**Hand-over note: hand punch and eyelet pliers**

The customer sells tools to offices, print finishers, leather hobbyists and people who repair tarpaulins. Their users now punch a hole with one tool and close the eyelet with another. They want one pair of all-metal hand pliers that does both jobs without changing any parts. They expect to sell 100,000 a year.

What they asked for:

- **Hole:** 5 mm round, to suit their eyelets (4.5 mm barrel, 8 mm flange, up to 5 mm long).
- **Work:** paper, card, leather and tarpaulin up to 3 mm thick, which is 30 sheets of office paper.
- **Edge distance:** the hole's centre can be set anywhere from 5 to 10 mm from the edge, read to 1 mm, and stays set. A single sheet must not slip past the stop.
- **Squareness:** the jaws stay parallel within 0.5 degrees however hard the user squeezes. Crooked eyelets are their main complaint.
- **Effort:** no more than 350 N on the handles for a full stack, measured 25 mm from the handle ends.
- **Abuse:** a 350 N squeeze at the same place, with the eyelet station closed and empty, must leave nothing bent.
- **Life:** 25,000 holes without regrinding.
- **Release:** the tool opens by itself and pulls out of the work.
- **Storage:** it stays shut in a drawer or on a shop hook, and then fits a pocket of 200 x 130 x 30 mm.
- **Mass:** 350 g at most.
- **Surroundings:** desks, damp sheds and toolboxes. They want a bright metal finish, with no paint to chip.
- **Cost:** 6 euros ex works, packed. They were firm on this.

The eyelets are sold separately. Processes and suppliers are open.

# The design

**What the work asks for**

The hardest cut is 30 sheets, 3 mm thick. The cut wall is π × 5 × 3 = 47 mm². I allow 1,300 N, or 28 N per mm², which needs a test on real paper. Setting an eyelet should take about 700 N, also an estimate. The abuse case is worse for most pieces: 350 N on the handles with the dies closed.

**Keeping the jaws parallel**

Ordinary pliers with one pivot are cheapest. But with the punch 100 mm ahead of the pivot, half the length allowed, a 3 mm stack still tilts the jaws by 3/100, or 1.7 degrees. The handles would then have hardly any leverage left.

So I cross two handles at a main pivot and hang each jaw from both. On each handle a jaw rivet and a slide pin lie in line with the pivot, 22.7 mm either side of it. Each jaw turns on the rivet of one handle, and its slotted tail rides on the pin of the other. As the handles close, rivet and pin approach the centre line equally, so the jaw moves without turning. The pin runs 6.5 mm along its slot.

Near shut, the rivets sit 19 mm ahead of the pivot. The hand pulls about 85 mm behind it, so a full stack needs 1,300 × 19/85 = 291 N, plus about 15 N for the spring, before friction.

The abuse squeeze gives 350 × 85/19.2 = 1,550 N at the dies, which stand 27.5 mm ahead of the rivets. With 38.4 mm between rivet and pin, each pin carries 1,550 × 27.5/38.4 = 1,110 N and each rivet 2,660 N. The main pivot carries both and the hand's force, 4,120 N.

**A punch that can't miss its hole**

The obvious layout puts the punch in one jaw and its cutting edge in the other. A clean cut in paper needs only a few hundredths of clearance, but the pivot alone has 0.12 mm of play. The punch would strike the edge.

I put both in the die jaw, on either side of a 4.5 mm throat. The punch slides in a 5.00 mm guide and enters a hardened bush of 5.04 mm; it measures 4.98 mm itself. The other jaw only pushes on a 4 mm pad on its head, so play and flexing there don't cock it.

This sets the stroke. The tip hides 1.5 mm inside the guide when open, crosses 4.5 mm of throat and enters the bush by 2 mm: 8 mm in all. The tip is notched 1.2 mm deep, so two points cut first and the load is spread over the stroke. Even the notch's floor enters the bush by 0.8 mm.

The eyelet dies stand near the nose. Their rims meet to end the closing stroke. Play and flexing open the nose by up to 0.9 degrees, so each die leans in there by 0.3 degrees, and the rims meet at the front first. By 350 N the flexing has brought the contact back past their middle, so the abuse sums stand. Open, 6.4 mm is free between the post and the anvil, enough for a 5 mm eyelet.

**Getting out of the stack**

One spring round the punch opens the tool, holds the punch's head on its jaw and strips the work. At 8.5 N/mm and 20 mm free length, it gives 15 N open (18.2 mm) and 83 N shut (10.2 mm). Its 7.25 coils of 1.2 mm wire are solid at 8.7 mm, so it never binds.

Behind a short land the punch is 0.16 mm thinner, so a thick stack grips only the land. I estimate that grip at 10 to 40 N. With the whole land in a full stack, the spring's force falls from 53 to 42 N, and it has 28 N at the last sheet. It is pressed in 4.9 mm at the 42 N point, so it must be stiffer than 40/4.9 = 8.2 N/mm; 1.1 mm wire would leave only 28 N there.

**Jaws at the price**

Forged steel jaws would be stronger, but the throat, slots, guide and scale would all need machining, and 6 euros won't carry that. Die casting gives nearly all of it in one shot, and 100,000 a year pays for the dies. Aluminium would save mass, but its usual casting alloys yield at about 150 MPa. At the throat's root the arm is 8.4 mm high and 10 mm thick, so 1,300 N at 11 mm gives about 120 MPa before any stress concentration. I choose ZA-8 zinc, with a proof stress of 290 MPa. The throat ends in a 3.2 mm radius to spare that corner.

The castings part in the middle plane, with 1.5 degrees of draft. Pockets 7 mm deep save zinc along the neutral lines. Slot flanks are shaved square, and the holes are drilled and reamed. The eyelet dies' seats are spot-faced and drilled 0.3 degrees off square, which gives the dies their lean. One stepped reamer cuts guide and bush seat from the arm's back, so they share an axis. Chrome plating follows.

**Handles and rivets**

Each handle is a pressed channel of 1.5 mm sheet with a closed, rounded back for the palm and a diamond pattern coined in. At the pivot, 2,660 N × 19 mm bends two cheeks about 23 mm high with a 6 mm hole, which is about 200 MPa. Soft drawing steel would yield, so I use C45, hardened after forming, then nickel-chrome plated. Both handles share the grip's tooling. The outer one's cheeks step out by 1.7 mm round the pivot, so the inner one's flat cheeks nest inside and the tool stays thin.

The five rivets are cold headed in 23MnB4 and zinc plated. Each has a shoulder that stands on the far cheek, so upsetting the tail can't clamp the joint. Treated as a plain beam, the jaw rivet sees up to 390 MPa in bending. Its close hole supports it, but mild steel would leave no margin. The proof stress of the finished rivet isn't specified yet, and must be set above that figure.

**Small pieces**

Punch and bush are 100Cr6, hardened and ground. The eyelet dies are cold headed in 16MnCr5, case hardened and nickel plated, with knurled shanks pressed into the jaws. The depth gauge is a stamped stainless strip whose fence hangs through the throat. Below the jaw the fence widens to 6.5 mm, wider than the throat, so no sheet slips past there. Above the jaw the strip has two ears, lanced free of the bend, that are just as wide over both and level with the fence's face. Without them the strip would let a sheet flat on the throat's wall run 1.6 mm further in on that side and sit askew. A turned brass M3 thumbscrew clamps it beside a cast scale. A loop of spring wire holds the tool shut with the dies 0.6 mm apart. A light squeeze frees it.

Nothing comes finished from a catalogue. The spring is coiled to my sizes, and the eyelets are the customer's.

**Putting it together**

The inner handle nests in the outer one, and the main pivot is upset. The plated die jaw gets its bush, pressed in from the arm's back against a blade in the throat and staked. Then come its setting die, gauge, thumbscrew, spring and punch. The punch jaw gets its anvil. The two jaws are squeezed together and slid between the cheeks, and the four remaining rivets go in and are upset. After oiling and a test hole, the loop goes on.

**Check against the brief**

- Hole: met by size, with a 4.98 mm punch in a 5.04 mm bush. Soft leather is to be tested.
- Eyelets: met for room, 6.4 mm. The quality of the roll is to be tested.
- Work thickness: met, 4.5 mm throat.
- Edge distance: met for range, 4 to 12 mm against 1 mm marks. The clamp's hold is to be tested. Met by size for a single sheet: foot and ears stand (6.5 - 4.5)/2 = 1 mm past each wall of the throat, level with the fence's face. This is to be tested with one sheet.
- Parallel within 0.5 degrees: to be tested at the dies; the castings behind them miss it. Joint play gives 0.18/38.4, or 0.27 degrees, when shut and 0.32 when open. I estimate just over 0.5 when setting an eyelet, and 0.9 at 350 N, as the zinc flexes. Steel jaws would bring it down to about the limit, but break the price. Play and flexing both open the nose, so the dies lean in there by 0.6 degrees between them. That leaves them 0.6 - 0.27 = 0.33 degrees inward at a light squeeze, about 0.1 inward when setting an eyelet and 0.9 - 0.6 = 0.3 outward at 350 N, if the flexing measures as estimated. Only the dies touch the eyelet, but the castings still open by 0.9 degrees, which misses the limit as written. That stays open: either the customer agrees to measure at the dies, which I have yet to ask, or the jaws must be made stiffer.
- Effort: to be tested. Where the brief measures it I get about 306 N before friction, and estimate 340 N with it. A whole hand also sits further in. At 60 mm from the pivot the cut alone takes 1,300 × 19/60 = 412 N, over a span of roughly 115 to 95 mm, so most users will need both hands for a full stack. The customer hasn't yet said whether that will do; if not, the handles' span and leverage must change.
- Abuse: to be tested. I estimate a local peak of 285 MPa in the die jaw, against 290. That margin is thin, also for constant work at full capacity, so the die jaw needs more section at the peak before release.
- Life: to be tested, also for the spring, whose wire is stressed to about 1,180 MPa at each full stroke. The fatigue of the spring, the arm and the bush's staked lip over 25,000 holes has to be worked out first.
- Release: opening is met, with 15 N left when open. Stripping is to be tested; clinging work may still need easing off by hand, as the spring's 42 N only just beats a grip of 40 N. That would miss the brief: if grip and joint friction together exceed 42 N, the spring must be stronger or the land shorter.
- Storage: met, about 164 x 104 x 21.5 mm with the loop on.
- Mass: met, estimated at 304 g.
- Surroundings: every steel or zinc piece is plated or stainless except the punch and bush, which rely on oil. Damp storage is to be tested; if those two rust, they must be made of a hardened stainless steel.
- Cost: not costed. Cast jaws, shared handle tooling, and rivets instead of screws serve it, but whether 6 euros is kept isn't shown until pieces, plating, assembly, packing and tooling are priced.

design.py (build123d, millimetres) builds the pieces and their assembly, and ends with product, the parts list, where each made piece names the folder of its shop programs. Its other words: bodies: what moves as one, the first standing still; joins: how the copies of a body hold; joints: a tree, each at 0 in the pose drawn; after: joints that move first; holds_by: the pair that keeps a setting, or hand, or load; loose: taken away before the rest moves; stops: copies that meet at the end of a range; loops: pins that close a linkage; followers: pushed along until they touch; springs: their two ends; order: each copy with the way it comes from, and how far; show: about six seconds of the product at work; stands: false if it is held, hung or bolted down; comes_out: pulls right out; along: threaded on before the wire is fixed; yearly: how many are made in a year; spec: the ratings, loads, sizes and flows of such a product.

FILE: design.py
import functools
import math

from build123d import *


# Linkage: the main pivot is the origin, and each handle has its jaw rivet and slide pin in line with it
LINK_X, LINK_Y = 19, 12.5
LINK = math.hypot(LINK_X, LINK_Y)
LINK_ANGLE = math.degrees(math.atan2(LINK_Y, LINK_X))
DIE_GAP = 0.6  # between the setting dies, with the keeper on
STROKE = 8
SHUT_ANGLE = math.degrees(math.asin((LINK_Y - DIE_GAP / 2) / LINK))
OPEN_ANGLE = math.degrees(math.asin((LINK_Y - DIE_GAP / 2 + STROKE / 2) / LINK))
PLAY, PIN_PLAY, PIVOT_PLAY = 0.2, 0.06, 0.12  # at sliding faces; off the rivets; off the pivot, which runs in hardened, plated holes

# Rivets: hole for the shank, hole for the tail, head diameter, head height
PIVOT = (6, 5, 10.4, 1.8)
JAW_RIVET = (5, 4, 8.2, 1.5)
SLIDE_PIN = (4, 3, 5.2, 1.2)
HEAD_RIM, SHOULDER_LEAD = 0.5, 0.15
UPSET_D, UPSET_H = 1.6, 0.35  # times the tail's hole

# Jaws: x along the tool, y outward from its centre line
JAW_HALF, DRAFT, CAST_R, EDGE_R = 5, 1.5, 0.6, 0.3
NOSE_X, NOSE_BULGE, FACE_Y, BACK_Y = -55, 3, 6, 20.5
WAIST_Y, WAIST_X, WAIST_R = 3.6, (-23.5, -20), 2
NECK_R, PUNCH_NECK, DIE_NECK = 15, (10, 34, 4), (11.5, 34.5, 2)  # a hollow's centre x, y, and how far it falls to the sides
THROAT = 4.5
ROOT_AT, ROOT_R = (-17.5, 22.4), 3.2  # the throat ends in a round wider than itself, which spares the arm's root; under the gauge
ARM_X, ARM_Y = -38, BACK_Y + THROAT
# Corners of the outlines, from the tail forward: x, y, radius
TAIL = [(18.5, WAIST_Y, 10), (25.5, 9.2, 2), (25.5, 18.5, 3), (10, 20, 10)]
SLOT_PLAY, SLOT_SPARE = 0.16, 0.5  # all at the inner flank, as spring and work hold the pin on the outer one; behind the pin when shut
PIN_D = SLIDE_PIN[0] - PIN_PLAY
PIN_OPEN, PIN_SHUT = (2 * LINK * math.cos(math.radians(angle)) - LINK_X for angle in (OPEN_ANGLE, SHUT_ANGLE))
SLOT_L, SLOT_W = PIN_SHUT - PIN_OPEN + PIN_D + SLOT_SPARE, PIN_D + SLOT_PLAY
SLOT_AT = (PIN_OPEN + (SLOT_L - PIN_D) / 2, LINK_Y - SLOT_PLAY / 2)  # its front end stops the opening
HEEL = [(3, 27.8, CAST_R), (-9, BACK_Y, 20)]
ARM = [(0, 30.5, CAST_R), (-9.5, 35.7, 2), (ARM_X, 29.5, CAST_R), (ARM_X, ARM_Y, CAST_R), (ROOT_AT[0], ARM_Y, CAST_R), (ROOT_AT[0], BACK_Y, CAST_R)]
PUNCH_X, DIE_X = -28.5, -46.5
TICKS, TICK_W, TICK_DEPTH, TICK_SHORT, TICK_LONG = 16, 0.4, 0.2, 3.5, 5.3
# Pockets on the underside core out the die castings along their neutral lines
POCKET_DEPTH, POCKET_DRAFT, POCKET_R = 7, 2.5, 1.5
DIE_POCKETS = ([(-42, 11), (-36, 11), (-36, 16.5), (-42, 16.5)],
               [(-12, 7), (6.5, 7), (6.5, 13.5), (-4, 20), (-12, 14.5)],
               [(-13, 28), (-9.8, 28), (-9.8, 31.2), (-13, 31.2)])
PUNCH_POCKETS = ([(-42, 10), (-25, 10), (-25, 16.5), (-42, 16.5)],
                 [(-13, 7), (6.5, 7), (6.5, 14), (-3, 16.5), (-13, 16)])

# Handles: x along the line of the three holes, y toward the open side
SHEET = 1.5
CHEEK_Z = JAW_HALF + PLAY + SHEET
STEP = SHEET + PLAY
STEP_X, STEP_RAMP, STEP_LEAN = (-16.5, 15.7), 2.4, 6
EYE_R, FORK_R = 6.5, 3
# Sections of the grip: crest x, y; tilt; half width at the back and at the mouth; corner radius; depth
GRIP_ROWS = [(23, -13.8, 0, CHEEK_Z, CHEEK_Z, 3.2, 24),
             (28, -13.2, 0, CHEEK_Z, 6.8, 4.2, 23.5),
             (35, -12.3, 0, 6.9, 7.4, 5.8, 22.5),
             (44, -11.2, 0, 7.6, 8.5, 7.2, 21.5),
             (56, -9.6, 3, 8.5, 9.5, 8.3, 20.5),
             (70, -7.2, 8, 8.7, 9.9, 8.7, 19.5),
             (85, -3.3, 16, 8.2, 9.8, 8.5, 18.5),
             (97, 1.9, 26, 6.6, 9.3, 7.3, 17),
             (105.5, 8.3, 38, 4.6, 8.2, 5.6, 15),
             (111, 16, 50, 3.1, 7, 4.1, 12.5),
             (115.2, 26.5, 60, 2.2, 5.6, 3, 9)]
RIM = [(-17.5, 9.4), (-6, 11.3), (8, 8.8), (22, 6.2), (41, 5.3), (67, 7.4), (82, 9.8), (96, 14.6), (104.5, 19.3), (111, 23.6), (117, 24)]
CHEEK_EDGE = [(-16.5, -5.6), (-10.5, -7.6), (-2.5, -12.4), (4, -12.8), (14, -11.5), (21, -10.6)]
DIAMOND_FROM, DIAMOND_PITCH, DIAMONDS = 24, 3.3, 23  # along the crest
GROOVE_W, GROOVE_DEPTHS, GROOVE_REACH = 0.35, (0.15, 0.2), 7.5
GROOVE_LINE = [(0, 0), (1.6, 4.4), (3.4, 7.5), (7.5, 10.2)]  # x, z; the walls lie along the press's stroke
TAB_X, TAB_L, TAB_W, TAB_SINK = 96.5, 4, 2.6, 2.2  # lanced inward near the tip; x is its root

# Punch, bush and spring. The spring holds the punch's head on the punch jaw, and only the die jaw guides it
PUNCH_D, PUNCH_TIP_Y = 5, 26.4
PUNCH_L = PUNCH_TIP_Y + FACE_Y
GUIDE_PLAY, CUT_PLAY = 0.02, 0.06  # the guide is the closer fit, so it leads the punch into the bush
ROD_D = PUNCH_D - GUIDE_PLAY
BUSH_BORE = ROD_D + CUT_PLAY
HEAD_D, HEAD_H, HEAD_PAD, HEAD_CROWN, HEAD_R = 8.8, 1.2, 4, 0.2, 0.5  # it bears on a small pad, so the jaw can't cock it
NOTCH_R, TIP_IN, TIP_L, NOTCH_LAND = 3, 0.03, 0.3, 0.05  # the points' outer bevel centres them in the bush
LAND_L, RELIEF_L, RELIEF, RELIEF_RAMP = 1.6, 5.6, 0.08, 0.4  # from the points; behind its land the punch runs clear of the work
NOTCH_Z = PUNCH_L + math.sqrt(NOTCH_R**2 - (ROD_D / 2 - TIP_IN - NOTCH_LAND) ** 2)
BUSH_D, BUSH_L, BUSH_PRESS, BUSH_LEAD = 7, 4, 0.02, 0.3
LIP_D, LIP_H, STAKE_D = 6, 0.8, 7.4  # the seat's wall is staked down on the bush's back, and the slugs pass this lip
SPRING_D, SPRING_WIRE, SPRING_COILS = 9, 1.2, 5.25
SPRING_L, SPRING_FREE = 2 * FACE_Y - HEAD_H, 20  # free length

# Setting dies, for eyelets with a 4.5 barrel and an 8 flange
DIE_D, DIE_EDGE = 10, 0.3
DIE_LEAN, SEAT_DEPTH, SEAT_D = 0.3, 0.2, 12  # each die leans in toward the nose, where play and flexing open the jaws; its seat is spot-faced
LEAN_RISE = math.tan(math.radians(DIE_LEAN))
DIE_H = FACE_Y + SEAT_DEPTH - DIE_GAP / 2 - LEAN_RISE * (DIE_D / 2 - DIE_EDGE)  # the rims meet at the front first
SHANK_D, SHANK_L, SHANK_LEAD, SHANK_R, SHANK_KNURL = 5, 7, 1, 0.5, 0.1  # only the knurl's crests stand over the seat's size
SHANK_SEAT, SHANK_MOUTH = SHANK_L + 1, SHANK_D + 2 * SHANK_R + PLAY
POINT = 0.3  # height of a drill's point, times its diameter
POST_D, POST_H, CURL_R = 3.8, 1.6, 0.9
FLANGE_D, FLANGE_SEAT, POST_ROOM = 8.2, 0.5, 4.2

# Depth gauge and thumbscrew
GAUGE_T, GAUGE_W, GAUGE_L, GAUGE_SLOT = 0.8, 6.5, 19.7, 3.2
GAUGE_NECK = 2 * GAUGE_T
EAR_SLIT = 0.05  # lanced between the bend and the ears beside it; thinner than a sheet
GAUGE_SET, GAUGE_TRAVEL = 4, 8  # fence to the punch's centre, and how far it slides back
FENCE_W, FENCE_H = THROAT - 2 * PLAY, 2 * JAW_HALF + 0.5
FOOT_H = 2  # under the jaw the fence is wider than the throat, so no sheet slips past it
SCREW_AT = (-9, BACK_Y + THROAT / 2)
SLOT_END = SCREW_AT[0] - PUNCH_X - GAUGE_SET
THREAD_D, THREAD_PITCH, THREAD_L, THREAD_TIP, THREAD_MOUTH = 3, 0.5, 8, 0.4, 3.8  # M3
COLLAR_D, COLLAR_H, RUN_OUT = 5.5, 2.2, 1
KNOB_D, KNOB_RIM, KNOB_DOME = 9.3, 2, 1.3
TEETH, TOOTH_DEPTH = 29, 0.35  # straight knurl

# Keeper loop
KEEPER_X, KEEPER_WIRE, KEEPER_R, KEEPER_Z, KEEPER_GAP = -32, 1.6, 2.4, 6.6, 0.2
KEEPER_Y = BACK_Y + KEEPER_WIRE / 2

MID_Z = CHEEK_Z + STEP + UPSET_H * PIVOT[1]
UP = (Align.CENTER, Align.CENTER, Align.MIN)


def across(x, y, way=1):
    """A plane at half a jaw's thickness whose normal is +y (1) or -y (-1)."""
    return Plane((x, y, 0), x_dir=(1, 0, 0), z_dir=(0, way, 0))


def die_seat(way=1):
    """The place of a setting die's leaning seat in its jaw, facing into the jaw (1) or out of it (-1)."""
    return Pos(DIE_X, FACE_Y + SEAT_DEPTH, 0) * Rot(0, 0, DIE_LEAN) * across(0, 0, way).location


@functools.cache
def grip(inset):
    """A handle's grip as a solid, inset from its outside."""
    with BuildPart() as body:
        for x, y, tilt, back, mouth, radius, depth in GRIP_ROWS:
            with BuildSketch(Plane(Location((x, y), tilt) * Plane.YZ.location)):
                Polygon((0, -back), (depth, -mouth), (depth, mouth), (0, back), align=None)
                fillet(vertices().group_by(Axis.X)[0], radius)
                if inset:
                    offset(amount=-inset)
        loft()
    return body.part


def fork(inset, step):
    """The solid between the outsides of the two cheeks, inset; step raises them round the pivot."""
    z, shift = CHEEK_Z - inset, inset * math.tan(math.atan2(STEP, STEP_RAMP) / 2)
    with BuildPart() as body:
        for y in (-18, 18):
            lean = y * math.tan(math.radians(STEP_LEAN)) - shift
            a, b = STEP_X[0] - lean, STEP_X[1] + lean
            pad = [(a, z), (a + STEP_RAMP, z + step), (b - STEP_RAMP, z + step), (b, z)] if step else []
            side = [(-LINK - EYE_R - 3, z), *pad, (GRIP_ROWS[0][0], z)]
            with BuildSketch(Plane.XZ.offset(-y)):
                Polygon(*[(u, -w) for u, w in side], *side[::-1], align=None)
                if step:
                    fillet([v for v in vertices() if abs(v.Y) > z + step / 2], 2 * SHEET - inset)
                    fillet([v for v in vertices() if min(abs(v.X - a), abs(v.X - b)) < 0.01], SHEET + inset)
        loft(ruled=True)
    return body.part


def handle_outline():
    """The trimmed side outline: eye, cheek and rim."""
    with BuildSketch() as side:
        with BuildLine():
            eye = CenterArc((-LINK, 0), EYE_R, 120, 160)
            rim = Spline(eye @ 0, *RIM, tangents=(-(eye % 0), (1, -0.2)), tangent_scalars=(1, 1))
            edge = Spline(eye @ 1, *CHEEK_EDGE, tangents=(eye % 1, (1, 0)), tangent_scalars=(1, 1))
            corner = JernArc(edge @ 1, (1, 0), FORK_R, -90)
            Polyline(corner @ 1, ((corner @ 1).X, -20), (RIM[-1][0], -20), rim @ 1)
        make_face()
    return side.sketch


def handle_holes(outer):
    """x, diameter and side of each hole; the cheek under a rivet's shoulder has the smaller one."""
    top, holes = 1 if outer else -1, []
    for x, (shank, tail, *_) in ((-LINK, JAW_RIVET), (0, PIVOT), (LINK, SLIDE_PIN)):
        holes += [(x, shank, top), (x, tail if outer or x else shank, -top)]
    return holes


def tab(inset):
    """The wedge that the lance sweeps, up to the tab's outer face (inset 0) or its inner one."""
    root, end = (grip(inset).find_intersection_points(Axis((x, -20, 0), (0, 1, 0)))[0][0].Y for x in (TAB_X, TAB_X - TAB_L))
    with BuildPart() as wedge:
        with BuildSketch():
            Polygon((TAB_X, root), (TAB_X - TAB_L, end + TAB_SINK), (TAB_X - TAB_L, end - 1), (TAB_X, root - 1), align=None)
        extrude(amount=TAB_W / 2, both=True)
    return wedge.part


def diamonds(solid):
    """Cuts the grip's pattern: two sets of fine grooves that cross on one side, and are mirrored to the other."""
    crest, half = Spline(*[row[:2] for row in GRIP_ROWS]), split(solid, Plane.XY)
    for hand, depth in zip((1, -1), GROOVE_DEPTHS):
        line = Spline(*[(hand * (x + depth / 3) - GROOVE_W / 2, -GROOVE_REACH, z) for x, z in GROOVE_LINE])
        blade = Face.extrude(line.edge(), (0, 2 * GROOVE_REACH, 0))
        spots = [(DIAMOND_FROM + i * DIAMOND_PITCH) / crest.length for i in range(DIAMONDS)]
        half -= [Solid.extrude((Pos(crest @ spot) * blade - grip(depth)).face(), crest % spot * GROOVE_W) for spot in spots]
    skin = [face for face in half.faces() if any(v.Z > 1e-5 for v in face.vertices())]
    return Solid(Shell(skin + [face.mirror() for face in skin]))


@functools.cache
def channel():
    """The hollow grip that both handles share."""
    with BuildPart() as part:
        add(grip(0) - grip(SHEET) + tab(SHEET) - tab(0))
        extrude(handle_outline(), 15, both=True, mode=Mode.INTERSECT)
    return diamonds(part.part)


def make_handle(outer):
    step = STEP if outer else 0
    with BuildPart() as holes:
        for x, d, side in handle_holes(outer):
            with Locations((x, 0, side * CHEEK_Z)):
                Cylinder(d / 2, 2 * JAW_HALF)
    with BuildPart() as handle:
        add(fork(0, step) - fork(SHEET, step))
        extrude(handle_outline(), 15, both=True, mode=Mode.INTERSECT)
    return handle.part + channel() - holes.part


def make_outer_handle():
    return make_handle(True)


def make_inner_handle():
    return make_handle(False)


def jaw_face():
    """The room in front of a jaw's flat inner face."""
    with BuildPart() as room:
        with BuildSketch():
            Polygon((NOSE_X - 2, -20), (WAIST_X[1], -20), (WAIST_X[1], WAIST_Y), (WAIST_X[0], FACE_Y), (NOSE_X - 2, FACE_Y), align=None)
            fillet(vertices().sort_by_distance((WAIST_X[0], FACE_Y, 0))[0], WAIST_R)
        extrude(amount=JAW_HALF + 1, both=True)
    return room.part


def pocket(corners, under):
    with BuildPart() as room:
        with BuildSketch(Plane.XY.offset(JAW_HALF - POCKET_DEPTH)):
            Polygon(*corners, align=None)
            fillet(vertices(), POCKET_R)
        extrude(amount=POCKET_DEPTH)
        draft(faces().sort_by(Axis.Z)[1:-1], Plane.XY.offset(JAW_HALF), -POCKET_DRAFT)
        fillet(edges().group_by(Axis.Z)[0], CAST_R)
    return room.part if under > 0 else room.part.mirror()


def jaw_body(back, neck, pockets, under):
    """Drafted block, arched nose, hollow neck and pockets. back: the outer edge from neck to nose; under: the sign of z at the underside."""
    (*neck_at, fall), crease = neck, NOSE_X + NOSE_BULGE
    with BuildPart() as jaw:
        with BuildSketch():
            Polygon(*[corner[:2] for corner in TAIL + back], (NOSE_X - 1, BACK_Y), (NOSE_X - 1, WAIST_Y), align=None)
            for x, y, radius in TAIL + back:
                fillet(vertices().sort_by_distance((x, y, 0))[0], radius)
            if back is ARM:
                with Locations(ROOT_AT):
                    Circle(ROOT_R, mode=Mode.SUBTRACT)
        extrude(amount=JAW_HALF)
        draft(faces().sort_by(Axis.Z)[1:-1], Plane.XY, DRAFT)
        mirror(about=Plane.XY)
        with BuildSketch(Plane.XZ):
            with BuildLine():
                front = ThreePointArc((crease, JAW_HALF), (NOSE_X, 0), (crease, -JAW_HALF))
                Polyline(front @ 0, (50, JAW_HALF), (50, -JAW_HALF), front @ 1)
            make_face()
        extrude(amount=50, both=True, mode=Mode.INTERSECT)
        add(jaw_face(), mode=Mode.SUBTRACT)
        with BuildSketch(across(*neck_at)):
            with BuildLine():
                z = JAW_HALF + PLAY
                edge = ThreePointArc((NECK_R + fall, z), (NECK_R, 0), (NECK_R + fall, -z))
                Polyline(edge @ 0, (0, z), (0, -z), edge @ 1)
            make_face()
        revolve(axis=Axis((*neck_at, 0), (0, 0, 1)), mode=Mode.SUBTRACT)
        nose = [e for e in edges() if e.center().X < crease - 0.1 and e.bounding_box().size.Y < 1]
        sides = [e for e in faces().filter_by(Plane.XY).edges() if e.center().X > crease + 0.1]
        fillet(nose + sides, EDGE_R)
        for corners in pockets:
            add(pocket(corners, under), mode=Mode.SUBTRACT)
    return jaw.part


def die_jaw_body():
    with BuildPart() as jaw:
        add(jaw_body(ARM, DIE_NECK, DIE_POCKETS, -1))
        for every, length in ((1, TICK_SHORT), (5, TICK_LONG)):
            with BuildSketch(across(PUNCH_X, ARM_Y)):
                with Locations(*[(mm, -JAW_HALF) for mm in range(0, TICKS, every)]):
                    Polygon((-TICK_W / 2, 0), (TICK_W / 2, 0), (0, TICK_DEPTH), align=None)
            extrude(amount=length, mode=Mode.SUBTRACT)
    return jaw.part


def punch_jaw_body():
    return jaw_body(HEEL, PUNCH_NECK, PUNCH_POCKETS, 1)


def jaw_holes():
    """The setting die's seat with its drill point, the rivet's hole, and the slot, whose flanks are shaved square."""
    with BuildPart() as holes:
        with Locations(die_seat()):
            Cylinder(SEAT_D / 2, 1, align=(Align.CENTER, Align.CENTER, Align.MAX))
            Cylinder(SHANK_D / 2, SHANK_SEAT, align=UP)
            Cone(SHANK_MOUTH / 2, 0, SHANK_MOUTH / 2, align=UP)
        with Locations(die_seat() * Pos(0, 0, SHANK_SEAT)):
            Cone(SHANK_D / 2, 0, POINT * SHANK_D, align=UP)
        with BuildSketch():
            with Locations((-LINK_X, LINK_Y)):
                Circle(JAW_RIVET[0] / 2)
            with Locations(SLOT_AT):
                SlotOverall(SLOT_L, SLOT_W)
        extrude(amount=JAW_HALF, both=True)
    return holes.part


def die_jaw_blank():
    """Before staking: the guide and the bush's seat are one stepped bore from the arm's back."""
    with BuildPart() as jaw:
        add(die_jaw_body())
        add(jaw_holes(), mode=Mode.SUBTRACT)
        with Locations(across(PUNCH_X, 0)):
            Cylinder(PUNCH_D / 2, ARM_Y, align=UP, mode=Mode.SUBTRACT)
        with Locations(across(PUNCH_X, ARM_Y)):
            Cylinder(BUSH_D / 2, 2 * BUSH_L, align=UP, mode=Mode.SUBTRACT)
        with Locations((*SCREW_AT, JAW_HALF)):
            CounterSinkHole(THREAD_D / 2, THREAD_MOUTH / 2, counter_sink_angle=90)
    return jaw.part


def make_die_jaw():
    with BuildPart() as jaw:
        add(die_jaw_blank())
        with BuildSketch(across(PUNCH_X, ARM_Y + BUSH_L)):
            Circle(STAKE_D / 2)
            Circle(LIP_D / 2, mode=Mode.SUBTRACT)
        extrude(amount=LIP_H)
        with Locations(across(PUNCH_X, ARM_Y + BUSH_L + LIP_H)):
            Cylinder(STAKE_D / 2, BUSH_L, align=UP, mode=Mode.SUBTRACT)
    return jaw.part


def make_punch_jaw():
    with BuildPart() as jaw:
        add(punch_jaw_body())
        add(jaw_holes(), mode=Mode.SUBTRACT)
    return jaw.part


def make_rivet(sizes, span, play=PIN_PLAY):
    """Head on z = 0; the shoulder stands on the far cheek, and the tail is upset under it, at -span."""
    shank, tail, (head, high) = sizes[0] - play, sizes[1] - PIN_PLAY, sizes[2:]
    upset, low, shoulder = UPSET_D * sizes[1], -span - UPSET_H * sizes[1], SHEET - span
    with BuildPart() as rivet:
        with BuildSketch(Plane.XZ):
            with BuildLine():
                side = Polyline((head / 2, HEAD_RIM), (head / 2, 0), (shank / 2, 0), (shank / 2, shoulder + 2 * SHOULDER_LEAD),
                                (shank / 2 - SHOULDER_LEAD, shoulder), (tail / 2, shoulder), (tail / 2, -span), (upset / 2, -span), (upset / 2, -span - HEAD_RIM))
                TangentArc((0, high), side @ 0, tangent=(1, 0))
                TangentArc((0, low), side @ 1, tangent=(1, 0))
                Line((0, low), (0, high))
            make_face()
        revolve(axis=Axis.Z)
    return rivet.part


def make_main_pivot():
    return make_rivet(PIVOT, 2 * (CHEEK_Z + STEP), PIVOT_PLAY)


def make_jaw_rivet():
    return make_rivet(JAW_RIVET, 2 * CHEEK_Z)


def make_slide_pin():
    return make_rivet(SLIDE_PIN, 2 * CHEEK_Z)


def punch_head():
    """Half section of the head, from the pad's middle to the rim."""
    return [(0, 0), (HEAD_PAD / 2, 0), (HEAD_D / 2, HEAD_CROWN), (HEAD_D / 2, HEAD_H)]


def punch_rod():
    """Half section of the ground rod, from the head to the points: guide, relief, land and bevel."""
    r, back, land = ROD_D / 2, PUNCH_L - RELIEF_L, PUNCH_L - LAND_L
    return [(r, HEAD_H), (r, back - RELIEF_RAMP), (r - RELIEF, back), (r - RELIEF, land - RELIEF_RAMP), (r, land),
            (r, PUNCH_L - TIP_L), (r - TIP_IN, PUNCH_L)]

def make_punch():
    """The head's pad is z = 0; the notch leaves two cutting points."""
    with BuildPart() as punch:
        with BuildSketch(Plane.XZ):
            Polygon(*punch_head(), *punch_rod(), (0, PUNCH_L), align=None)
            fillet(vertices().sort_by_distance((ROD_D / 2, HEAD_H, 0))[0], HEAD_R)
        revolve(axis=Axis.Z)
        with Locations((0, 0, NOTCH_Z)):
            Cylinder(NOTCH_R, 2 * PUNCH_D, rotation=(90, 0, 0), mode=Mode.SUBTRACT)
    return punch.part


def make_cutting_bush():
    """Pressed into the plated jaw from the arm's back, cutting face (z = 0) first."""
    with BuildPart() as bush:
        Cylinder((BUSH_D + BUSH_PRESS) / 2, BUSH_L, align=UP)
        chamfer(edges().sort_by(Axis.Z)[0], BUSH_LEAD)
        Hole(BUSH_BORE / 2)
    return bush.part


def die_outside():
    """Half section of a setting die from the shank's end to the rim; the shoulder is z = 0."""
    r, shank = DIE_D / 2, (SHANK_D + SHANK_KNURL) / 2
    return [(0, -SHANK_L), (shank - DIE_EDGE, -SHANK_L), (shank, SHANK_LEAD - SHANK_L), (shank, 0), (r - DIE_EDGE, 0), (r, DIE_EDGE),
            (r, DIE_H - DIE_EDGE), (r - DIE_EDGE, DIE_H)]

def make_setting_die():
    """The post enters the eyelet's barrel, and the groove round it rolls the barrel back."""
    r = POST_D / 2
    with BuildPart() as die:
        with BuildSketch(Plane.XZ):
            with BuildLine():
                Polyline(*die_outside(), (r + 2 * CURL_R, DIE_H))
                ThreePointArc((r + 2 * CURL_R, DIE_H), (r + CURL_R, DIE_H - CURL_R), (r, DIE_H))
                post = Line((r, DIE_H), (r - DIE_EDGE, DIE_H + POST_H / 2))
                TangentArc((0, DIE_H + POST_H), post @ 1, tangent=(1, 0))
                Line((0, DIE_H + POST_H), (0, -SHANK_L))
            make_face()
            fillet(vertices().sort_by_distance((SHANK_D / 2, 0, 0))[0], SHANK_R)
        revolve(axis=Axis.Z)
    return die.part


def make_anvil_die():
    """The ring seat carries the eyelet's flange, and the hole takes the post."""
    r, floor = POST_ROOM / 2, DIE_H - POST_H - DIE_EDGE
    with BuildPart() as die:
        with BuildSketch(Plane.XZ):
            with BuildLine():
                Polyline(*die_outside(), (FLANGE_D / 2, DIE_H))
                ring = ThreePointArc((FLANGE_D / 2, DIE_H), ((FLANGE_D / 2 + r) / 2, DIE_H - FLANGE_SEAT), (r, DIE_H - DIE_EDGE))
                Polyline(ring @ 1, (r - DIE_EDGE, floor), (0, floor), (0, -SHANK_L))
            make_face()
            for corner in ((SHANK_D / 2, 0, 0), (r, floor, 0)):
                fillet(vertices().sort_by_distance(corner)[0], SHANK_R)
        revolve(axis=Axis.Z)
    return die.part


def make_spring():
    """The coil's envelope at its fitted length."""
    with BuildPart() as spring:
        Cylinder(SPRING_D / 2, SPRING_L, align=UP)
        Hole(SPRING_D / 2 - SPRING_WIRE)
    return spring.part


def make_gauge():
    """The fence's face is x = 0, the strip's underside z = 0."""
    with BuildPart() as gauge:
        with BuildSketch(Plane.XZ):
            with BuildLine():
                FilletPolyline((GAUGE_T / 2, -FENCE_H), (GAUGE_T / 2, GAUGE_T / 2), (GAUGE_NECK + 1, GAUGE_T / 2), radius=1.5 * GAUGE_T)
            trace(line_width=GAUGE_T)
        extrude(amount=FENCE_W / 2, both=True)
        with Locations((0, 0, -FENCE_H)):
            Box(GAUGE_T, GAUGE_W, FOOT_H, align=(Align.MIN, Align.CENTER, Align.MAX))
        with BuildSketch():
            Rectangle(GAUGE_L - GAUGE_W / 2, GAUGE_W, align=(Align.MIN, Align.CENTER))
            Rectangle(GAUGE_NECK, FENCE_W + 2 * EAR_SLIT, align=(Align.MIN, Align.CENTER), mode=Mode.SUBTRACT)
            with Locations((GAUGE_L - GAUGE_W / 2, 0)):
                Circle(GAUGE_W / 2)
            with Locations((SLOT_END - GAUGE_TRAVEL / 2, 0)):
                SlotOverall(GAUGE_TRAVEL + THREAD_D, GAUGE_SLOT, mode=Mode.SUBTRACT)
        extrude(amount=GAUGE_T)
    return gauge.part


def make_thumbscrew():
    """The collar bears on z = 0."""
    r, top = THREAD_D / 2, COLLAR_H + KNOB_RIM
    with BuildPart() as screw:
        with BuildSketch(Plane.XZ):
            with BuildLine():
                side = Polyline((0, top + KNOB_DOME), (0, -THREAD_L), (r - THREAD_TIP, -THREAD_L), (r, THREAD_TIP - THREAD_L), (r, 0),
                                (COLLAR_D / 2, 0), (COLLAR_D / 2, COLLAR_H), (KNOB_D / 2, COLLAR_H), (KNOB_D / 2, top))
                TangentArc(side @ 0, side @ 1, tangent=(1, 0))
            make_face()
        revolve(axis=Axis.Z)
        with BuildSketch(Plane.XY.offset(COLLAR_H)):
            with PolarLocations(KNOB_D / 2, TEETH, start_angle=180 / TEETH):
                Polygon((-TOOTH_DEPTH, 0), (0, -TOOTH_DEPTH), (0, TOOTH_DEPTH), align=None)
        extrude(amount=KNOB_RIM + KNOB_DOME, mode=Mode.SUBTRACT)
    return screw.part


def make_keeper_loop():
    y, z, end = KEEPER_Y, KEEPER_Z, KEEPER_GAP / 2
    with BuildPart() as keeper:
        with BuildLine() as path:
            FilletPolyline((0, -y, end), (0, -y, z), (0, y, z), (0, y, -z), (0, -y, -z), (0, -y, -end), radius=KEEPER_R)
        with BuildSketch(Plane.XY.offset(end)):
            with Locations((0, -y)):
                Circle(KEEPER_WIRE / 2)
        sweep(path=path.wire())
    return keeper.part


if __name__ == "__main__":
    mid, flip = Pos(0, 0, MID_Z), Rot(180, 0, 0)
    jaw_rivet, slide_pin = make_jaw_rivet(), make_slide_pin()
    assembly = Compound(children=[
        mid * make_die_jaw(),  # Die jaw-1
        mid * flip * make_punch_jaw(),  # Punch jaw-1
        mid * Rot(0, 0, -LINK_ANGLE) * make_outer_handle(),  # Outer handle-1
        mid * Rot(0, 0, LINK_ANGLE) * flip * make_inner_handle(),  # Inner handle-1
        mid * Pos(0, 0, CHEEK_Z + STEP) * make_main_pivot(),  # Main pivot-1
        *[mid * Pos(-LINK_X, y, CHEEK_Z) * jaw_rivet for y in (LINK_Y, -LINK_Y)],  # Jaw rivet
        *[mid * Pos(LINK_X, y, CHEEK_Z) * slide_pin for y in (LINK_Y, -LINK_Y)],  # Slide pin
        mid * across(PUNCH_X, -FACE_Y).location * make_punch(),  # Punch-1
        mid * across(PUNCH_X, ARM_Y).location * make_cutting_bush(),  # Cutting bush-1
        mid * across(PUNCH_X, HEAD_H - FACE_Y).location * make_spring(),  # Spring-1
        mid * die_seat(-1) * make_setting_die(),  # Setting die-1
        mid * flip * die_seat(-1) * make_anvil_die(),  # Anvil die-1
        mid * Pos(PUNCH_X + GAUGE_SET, SCREW_AT[1], JAW_HALF) * make_gauge(),  # Gauge-1
        mid * Pos(*SCREW_AT, JAW_HALF + GAUGE_T) * make_thumbscrew(),  # Thumbscrew-1
        mid * Pos(KEEPER_X, 0, 0) * make_keeper_loop(),  # Keeper loop-1
    ])

X, Y, Z = [1, 0, 0], [0, 1, 0], [0, 0, 1]
OPEN, SHUT = 2 * (OPEN_ANGLE - LINK_ANGLE), 2 * (SHUT_ANGLE - LINK_ANGLE)
KEEPER_OFF = {"keeper": KEEPER_X - NOSE_X + 5}


def piece(name, material, finish, **more):
    return {name: {"folder": name.lower().replace(" ", "_"), "material": material, "finish": finish, **more}}


def m3(male, start, end):
    return [{"male": male, "d": THREAD_D, "pitch": THREAD_PITCH, "from": start, "to": end}]


product = {
    "name": "Hole punch and eyelet pliers",
    "yearly": 100000,
    "pieces": {
        # The jaws' zinc is ZA-8, with a proof stress of 290 MPa
        **piece("Die jaw", "zinc", "chrome", set=True, threads=m3(False, [*SCREW_AT, JAW_HALF], [*SCREW_AT, -JAW_HALF])),
        **piece("Punch jaw", "zinc", "chrome"),
        **piece("Outer handle", "steel C45", "chrome"),
        **piece("Inner handle", "steel C45", "chrome"),
        **piece("Main pivot", "bolt steel 23MnB4", "zinc steel", set=True),
        **piece("Jaw rivet", "bolt steel 23MnB4", "zinc steel", set=True),
        **piece("Slide pin", "bolt steel 23MnB4", "zinc steel", set=True),
        **piece("Punch", "bearing steel 100Cr6", "steel"),
        **piece("Cutting bush", "bearing steel 100Cr6", "steel"),
        **piece("Spring", "spring steel", "zinc steel"),
        **piece("Setting die", "case-hardening steel 16MnCr5", "nickel"),
        **piece("Anvil die", "case-hardening steel 16MnCr5", "nickel"),
        **piece("Gauge", "stainless steel 304", "steel"),  # half-hard strip
        **piece("Thumbscrew", "brass C360", "brass", threads=m3(True, [0, 0, -THREAD_L], [0, 0, -RUN_OUT])),
        **piece("Keeper loop", "spring steel", "zinc steel"),
    },
    "bodies": {
        "outer handle": ["Outer handle-1", "Main pivot-1", "Jaw rivet-1", "Slide pin-2"],
        "inner handle": ["Inner handle-1", "Jaw rivet-2", "Slide pin-1"],
        "die jaw": ["Die jaw-1", "Cutting bush-1", "Setting die-1"],
        "punch jaw": ["Punch jaw-1", "Anvil die-1"],
        "punch": ["Punch-1"],
        "gauge": ["Gauge-1"],
        "thumbscrew": ["Thumbscrew-1"],
        "keeper": ["Keeper loop-1"],
    },
    "joins": [
        ["Cutting bush-1", "Die jaw-1", "press"],
        ["Die jaw-1", "Cutting bush-1", "stake"],
        ["Setting die-1", "Die jaw-1", "press"],
        ["Anvil die-1", "Punch jaw-1", "press"],
        *[[rivet, "Outer handle-1", "stake"] for rivet in ("Main pivot-1", "Jaw rivet-1", "Slide pin-2")],
        *[[rivet, "Inner handle-1", "stake"] for rivet in ("Jaw rivet-2", "Slide pin-1")],
    ],
    "joints": [
        # With the keeper on, the handles can still be squeezed shut, which frees it from the spring's grip
        {"name": "handles", "type": "hinge", "on": "outer handle", "moves": "inner handle", "at": [0, 0, MID_Z], "axis": Z, "range": [SHUT, OPEN], "after": KEEPER_OFF},
        {"name": "die jaw rivet", "type": "hinge", "on": "outer handle", "moves": "die jaw", "at": [-LINK_X, LINK_Y, MID_Z], "axis": Z, "range": [SHUT / 2, OPEN / 2], "after": KEEPER_OFF},
        {"name": "punch jaw rivet", "type": "hinge", "on": "inner handle", "moves": "punch jaw", "at": [-LINK_X, -LINK_Y, MID_Z], "axis": Z, "range": [-OPEN / 2, -SHUT / 2], "after": KEEPER_OFF},
        {"name": "keeper", "type": "slide", "on": "die jaw", "moves": "keeper", "at": [KEEPER_X, 0, MID_Z], "axis": [-1, 0, 0], "range": [0, KEEPER_OFF["keeper"]], "loose": True},
        {"name": "punch", "type": "slide", "on": "die jaw", "moves": "punch", "at": [PUNCH_X, FACE_Y, MID_Z], "axis": Y, "range": [DIE_GAP - STROKE, DIE_GAP]},
        {"name": "thumbscrew", "type": "screw", "on": "die jaw", "moves": "thumbscrew", "at": [*SCREW_AT, MID_Z], "axis": Z, "pitch": THREAD_PITCH, "range": [0, 360 * THREAD_L / THREAD_PITCH],
         "comes_out": True},
        {"name": "gauge", "type": "slide", "on": "die jaw", "moves": "gauge", "at": [*SCREW_AT, MID_Z + JAW_HALF], "axis": X, "range": [0, GAUGE_TRAVEL],
         "after": {"thumbscrew": 180}, "holds_by": ["Thumbscrew-1", "Gauge-1"]},
    ],
    "loops": [
        {"between": ["die jaw", "inner handle"], "type": "slot", "at": [LINK_X, LINK_Y, MID_Z], "axis": Z, "along": X},
        {"between": ["punch jaw", "outer handle"], "type": "slot", "at": [LINK_X, -LINK_Y, MID_Z], "axis": Z, "along": X},
    ],
    "followers": [{"joint": "punch", "between": ["Punch-1", "Punch jaw-1"], "toward": -1}],
    "stops": [
        {"joint": "handles", "at": SHUT, "between": ["Setting die-1", "Anvil die-1"]},
        {"joint": "handles", "at": OPEN, "between": ["Slide pin-1", "Die jaw-1"]},
        {"joint": "gauge", "at": 0, "between": ["Gauge-1", "Thumbscrew-1"]},
        {"joint": "gauge", "at": GAUGE_TRAVEL, "between": ["Gauge-1", "Thumbscrew-1"]},
    ],
    "springs": [{"copy": "Spring-1", "from": ["punch", [PUNCH_X, HEAD_H - FACE_Y, MID_Z]], "to": ["die jaw", [PUNCH_X, FACE_Y, MID_Z]]}],
    "order": [
        {"put": ["Outer handle-1"]},
        {"put": ["Inner handle-1"], "from": [1, 0.9, 0], "travel": 50},
        {"put": ["Main pivot-1"], "from": Z, "travel": 25},
        {"group": "upper jaw", "steps": [
            {"put": ["Die jaw-1"]},
            {"put": ["Cutting bush-1"], "from": Y, "travel": 12},
            {"put": ["Setting die-1"], "from": [LEAN_RISE, -1, 0], "travel": 15},
            {"put": ["Gauge-1"], "from": [-1, 0, 0], "travel": 55},
            {"put": ["Thumbscrew-1"], "from": Z, "travel": 15},
            {"put": ["Spring-1"], "from": [0, -1, 0], "travel": 15},
            {"put": ["Punch-1"], "from": [0, -1, 0], "travel": 35}]},
        {"group": "jaws", "steps": [
            {"put": ["Punch jaw-1"]},
            {"put": ["Anvil die-1"], "from": [LEAN_RISE, 1, 0], "travel": 15},
            {"put": ["@upper jaw"], "from": Y, "travel": 15}]},
        {"put": ["@jaws"], "from": [-1, 0, 0], "travel": 60},
        {"put": ["Jaw rivet-1", "Jaw rivet-2", "Slide pin-1", "Slide pin-2"], "from": Z, "travel": 25},
        {"put": ["Keeper loop-1"], "from": [-1, 0, 0], "travel": 30},
    ],
    "show": [
        {"move": KEEPER_OFF, "seconds": 0.8},
        {"move": {"handles": OPEN}, "seconds": 0.8},
        {"move": {"thumbscrew": 180}, "seconds": 0.4},
        {"move": {"gauge": GAUGE_TRAVEL - 1}, "seconds": 0.6},
        {"move": {"thumbscrew": 0}, "seconds": 0.4},
        {"move": {"handles": SHUT}, "seconds": 0.9},
        {"move": {"handles": OPEN}, "seconds": 0.7},
        {"move": {"handles": SHUT}, "seconds": 0.8},
        {"move": {"handles": OPEN}, "seconds": 0.7},
    ],
    "stands": False,
    "spec": {
        "work": [{"drive": "handles", "by": "hand", "out": "punch", "travel": STROKE, "newtons": 1300}],  # 30 sheets of paper
        "loads": [{"on": "Inner handle-1", "newtons": 350, "way": [0, -1, 0], "at": [85, 51, MID_Z]}],  # a hand's full squeeze
    },
}
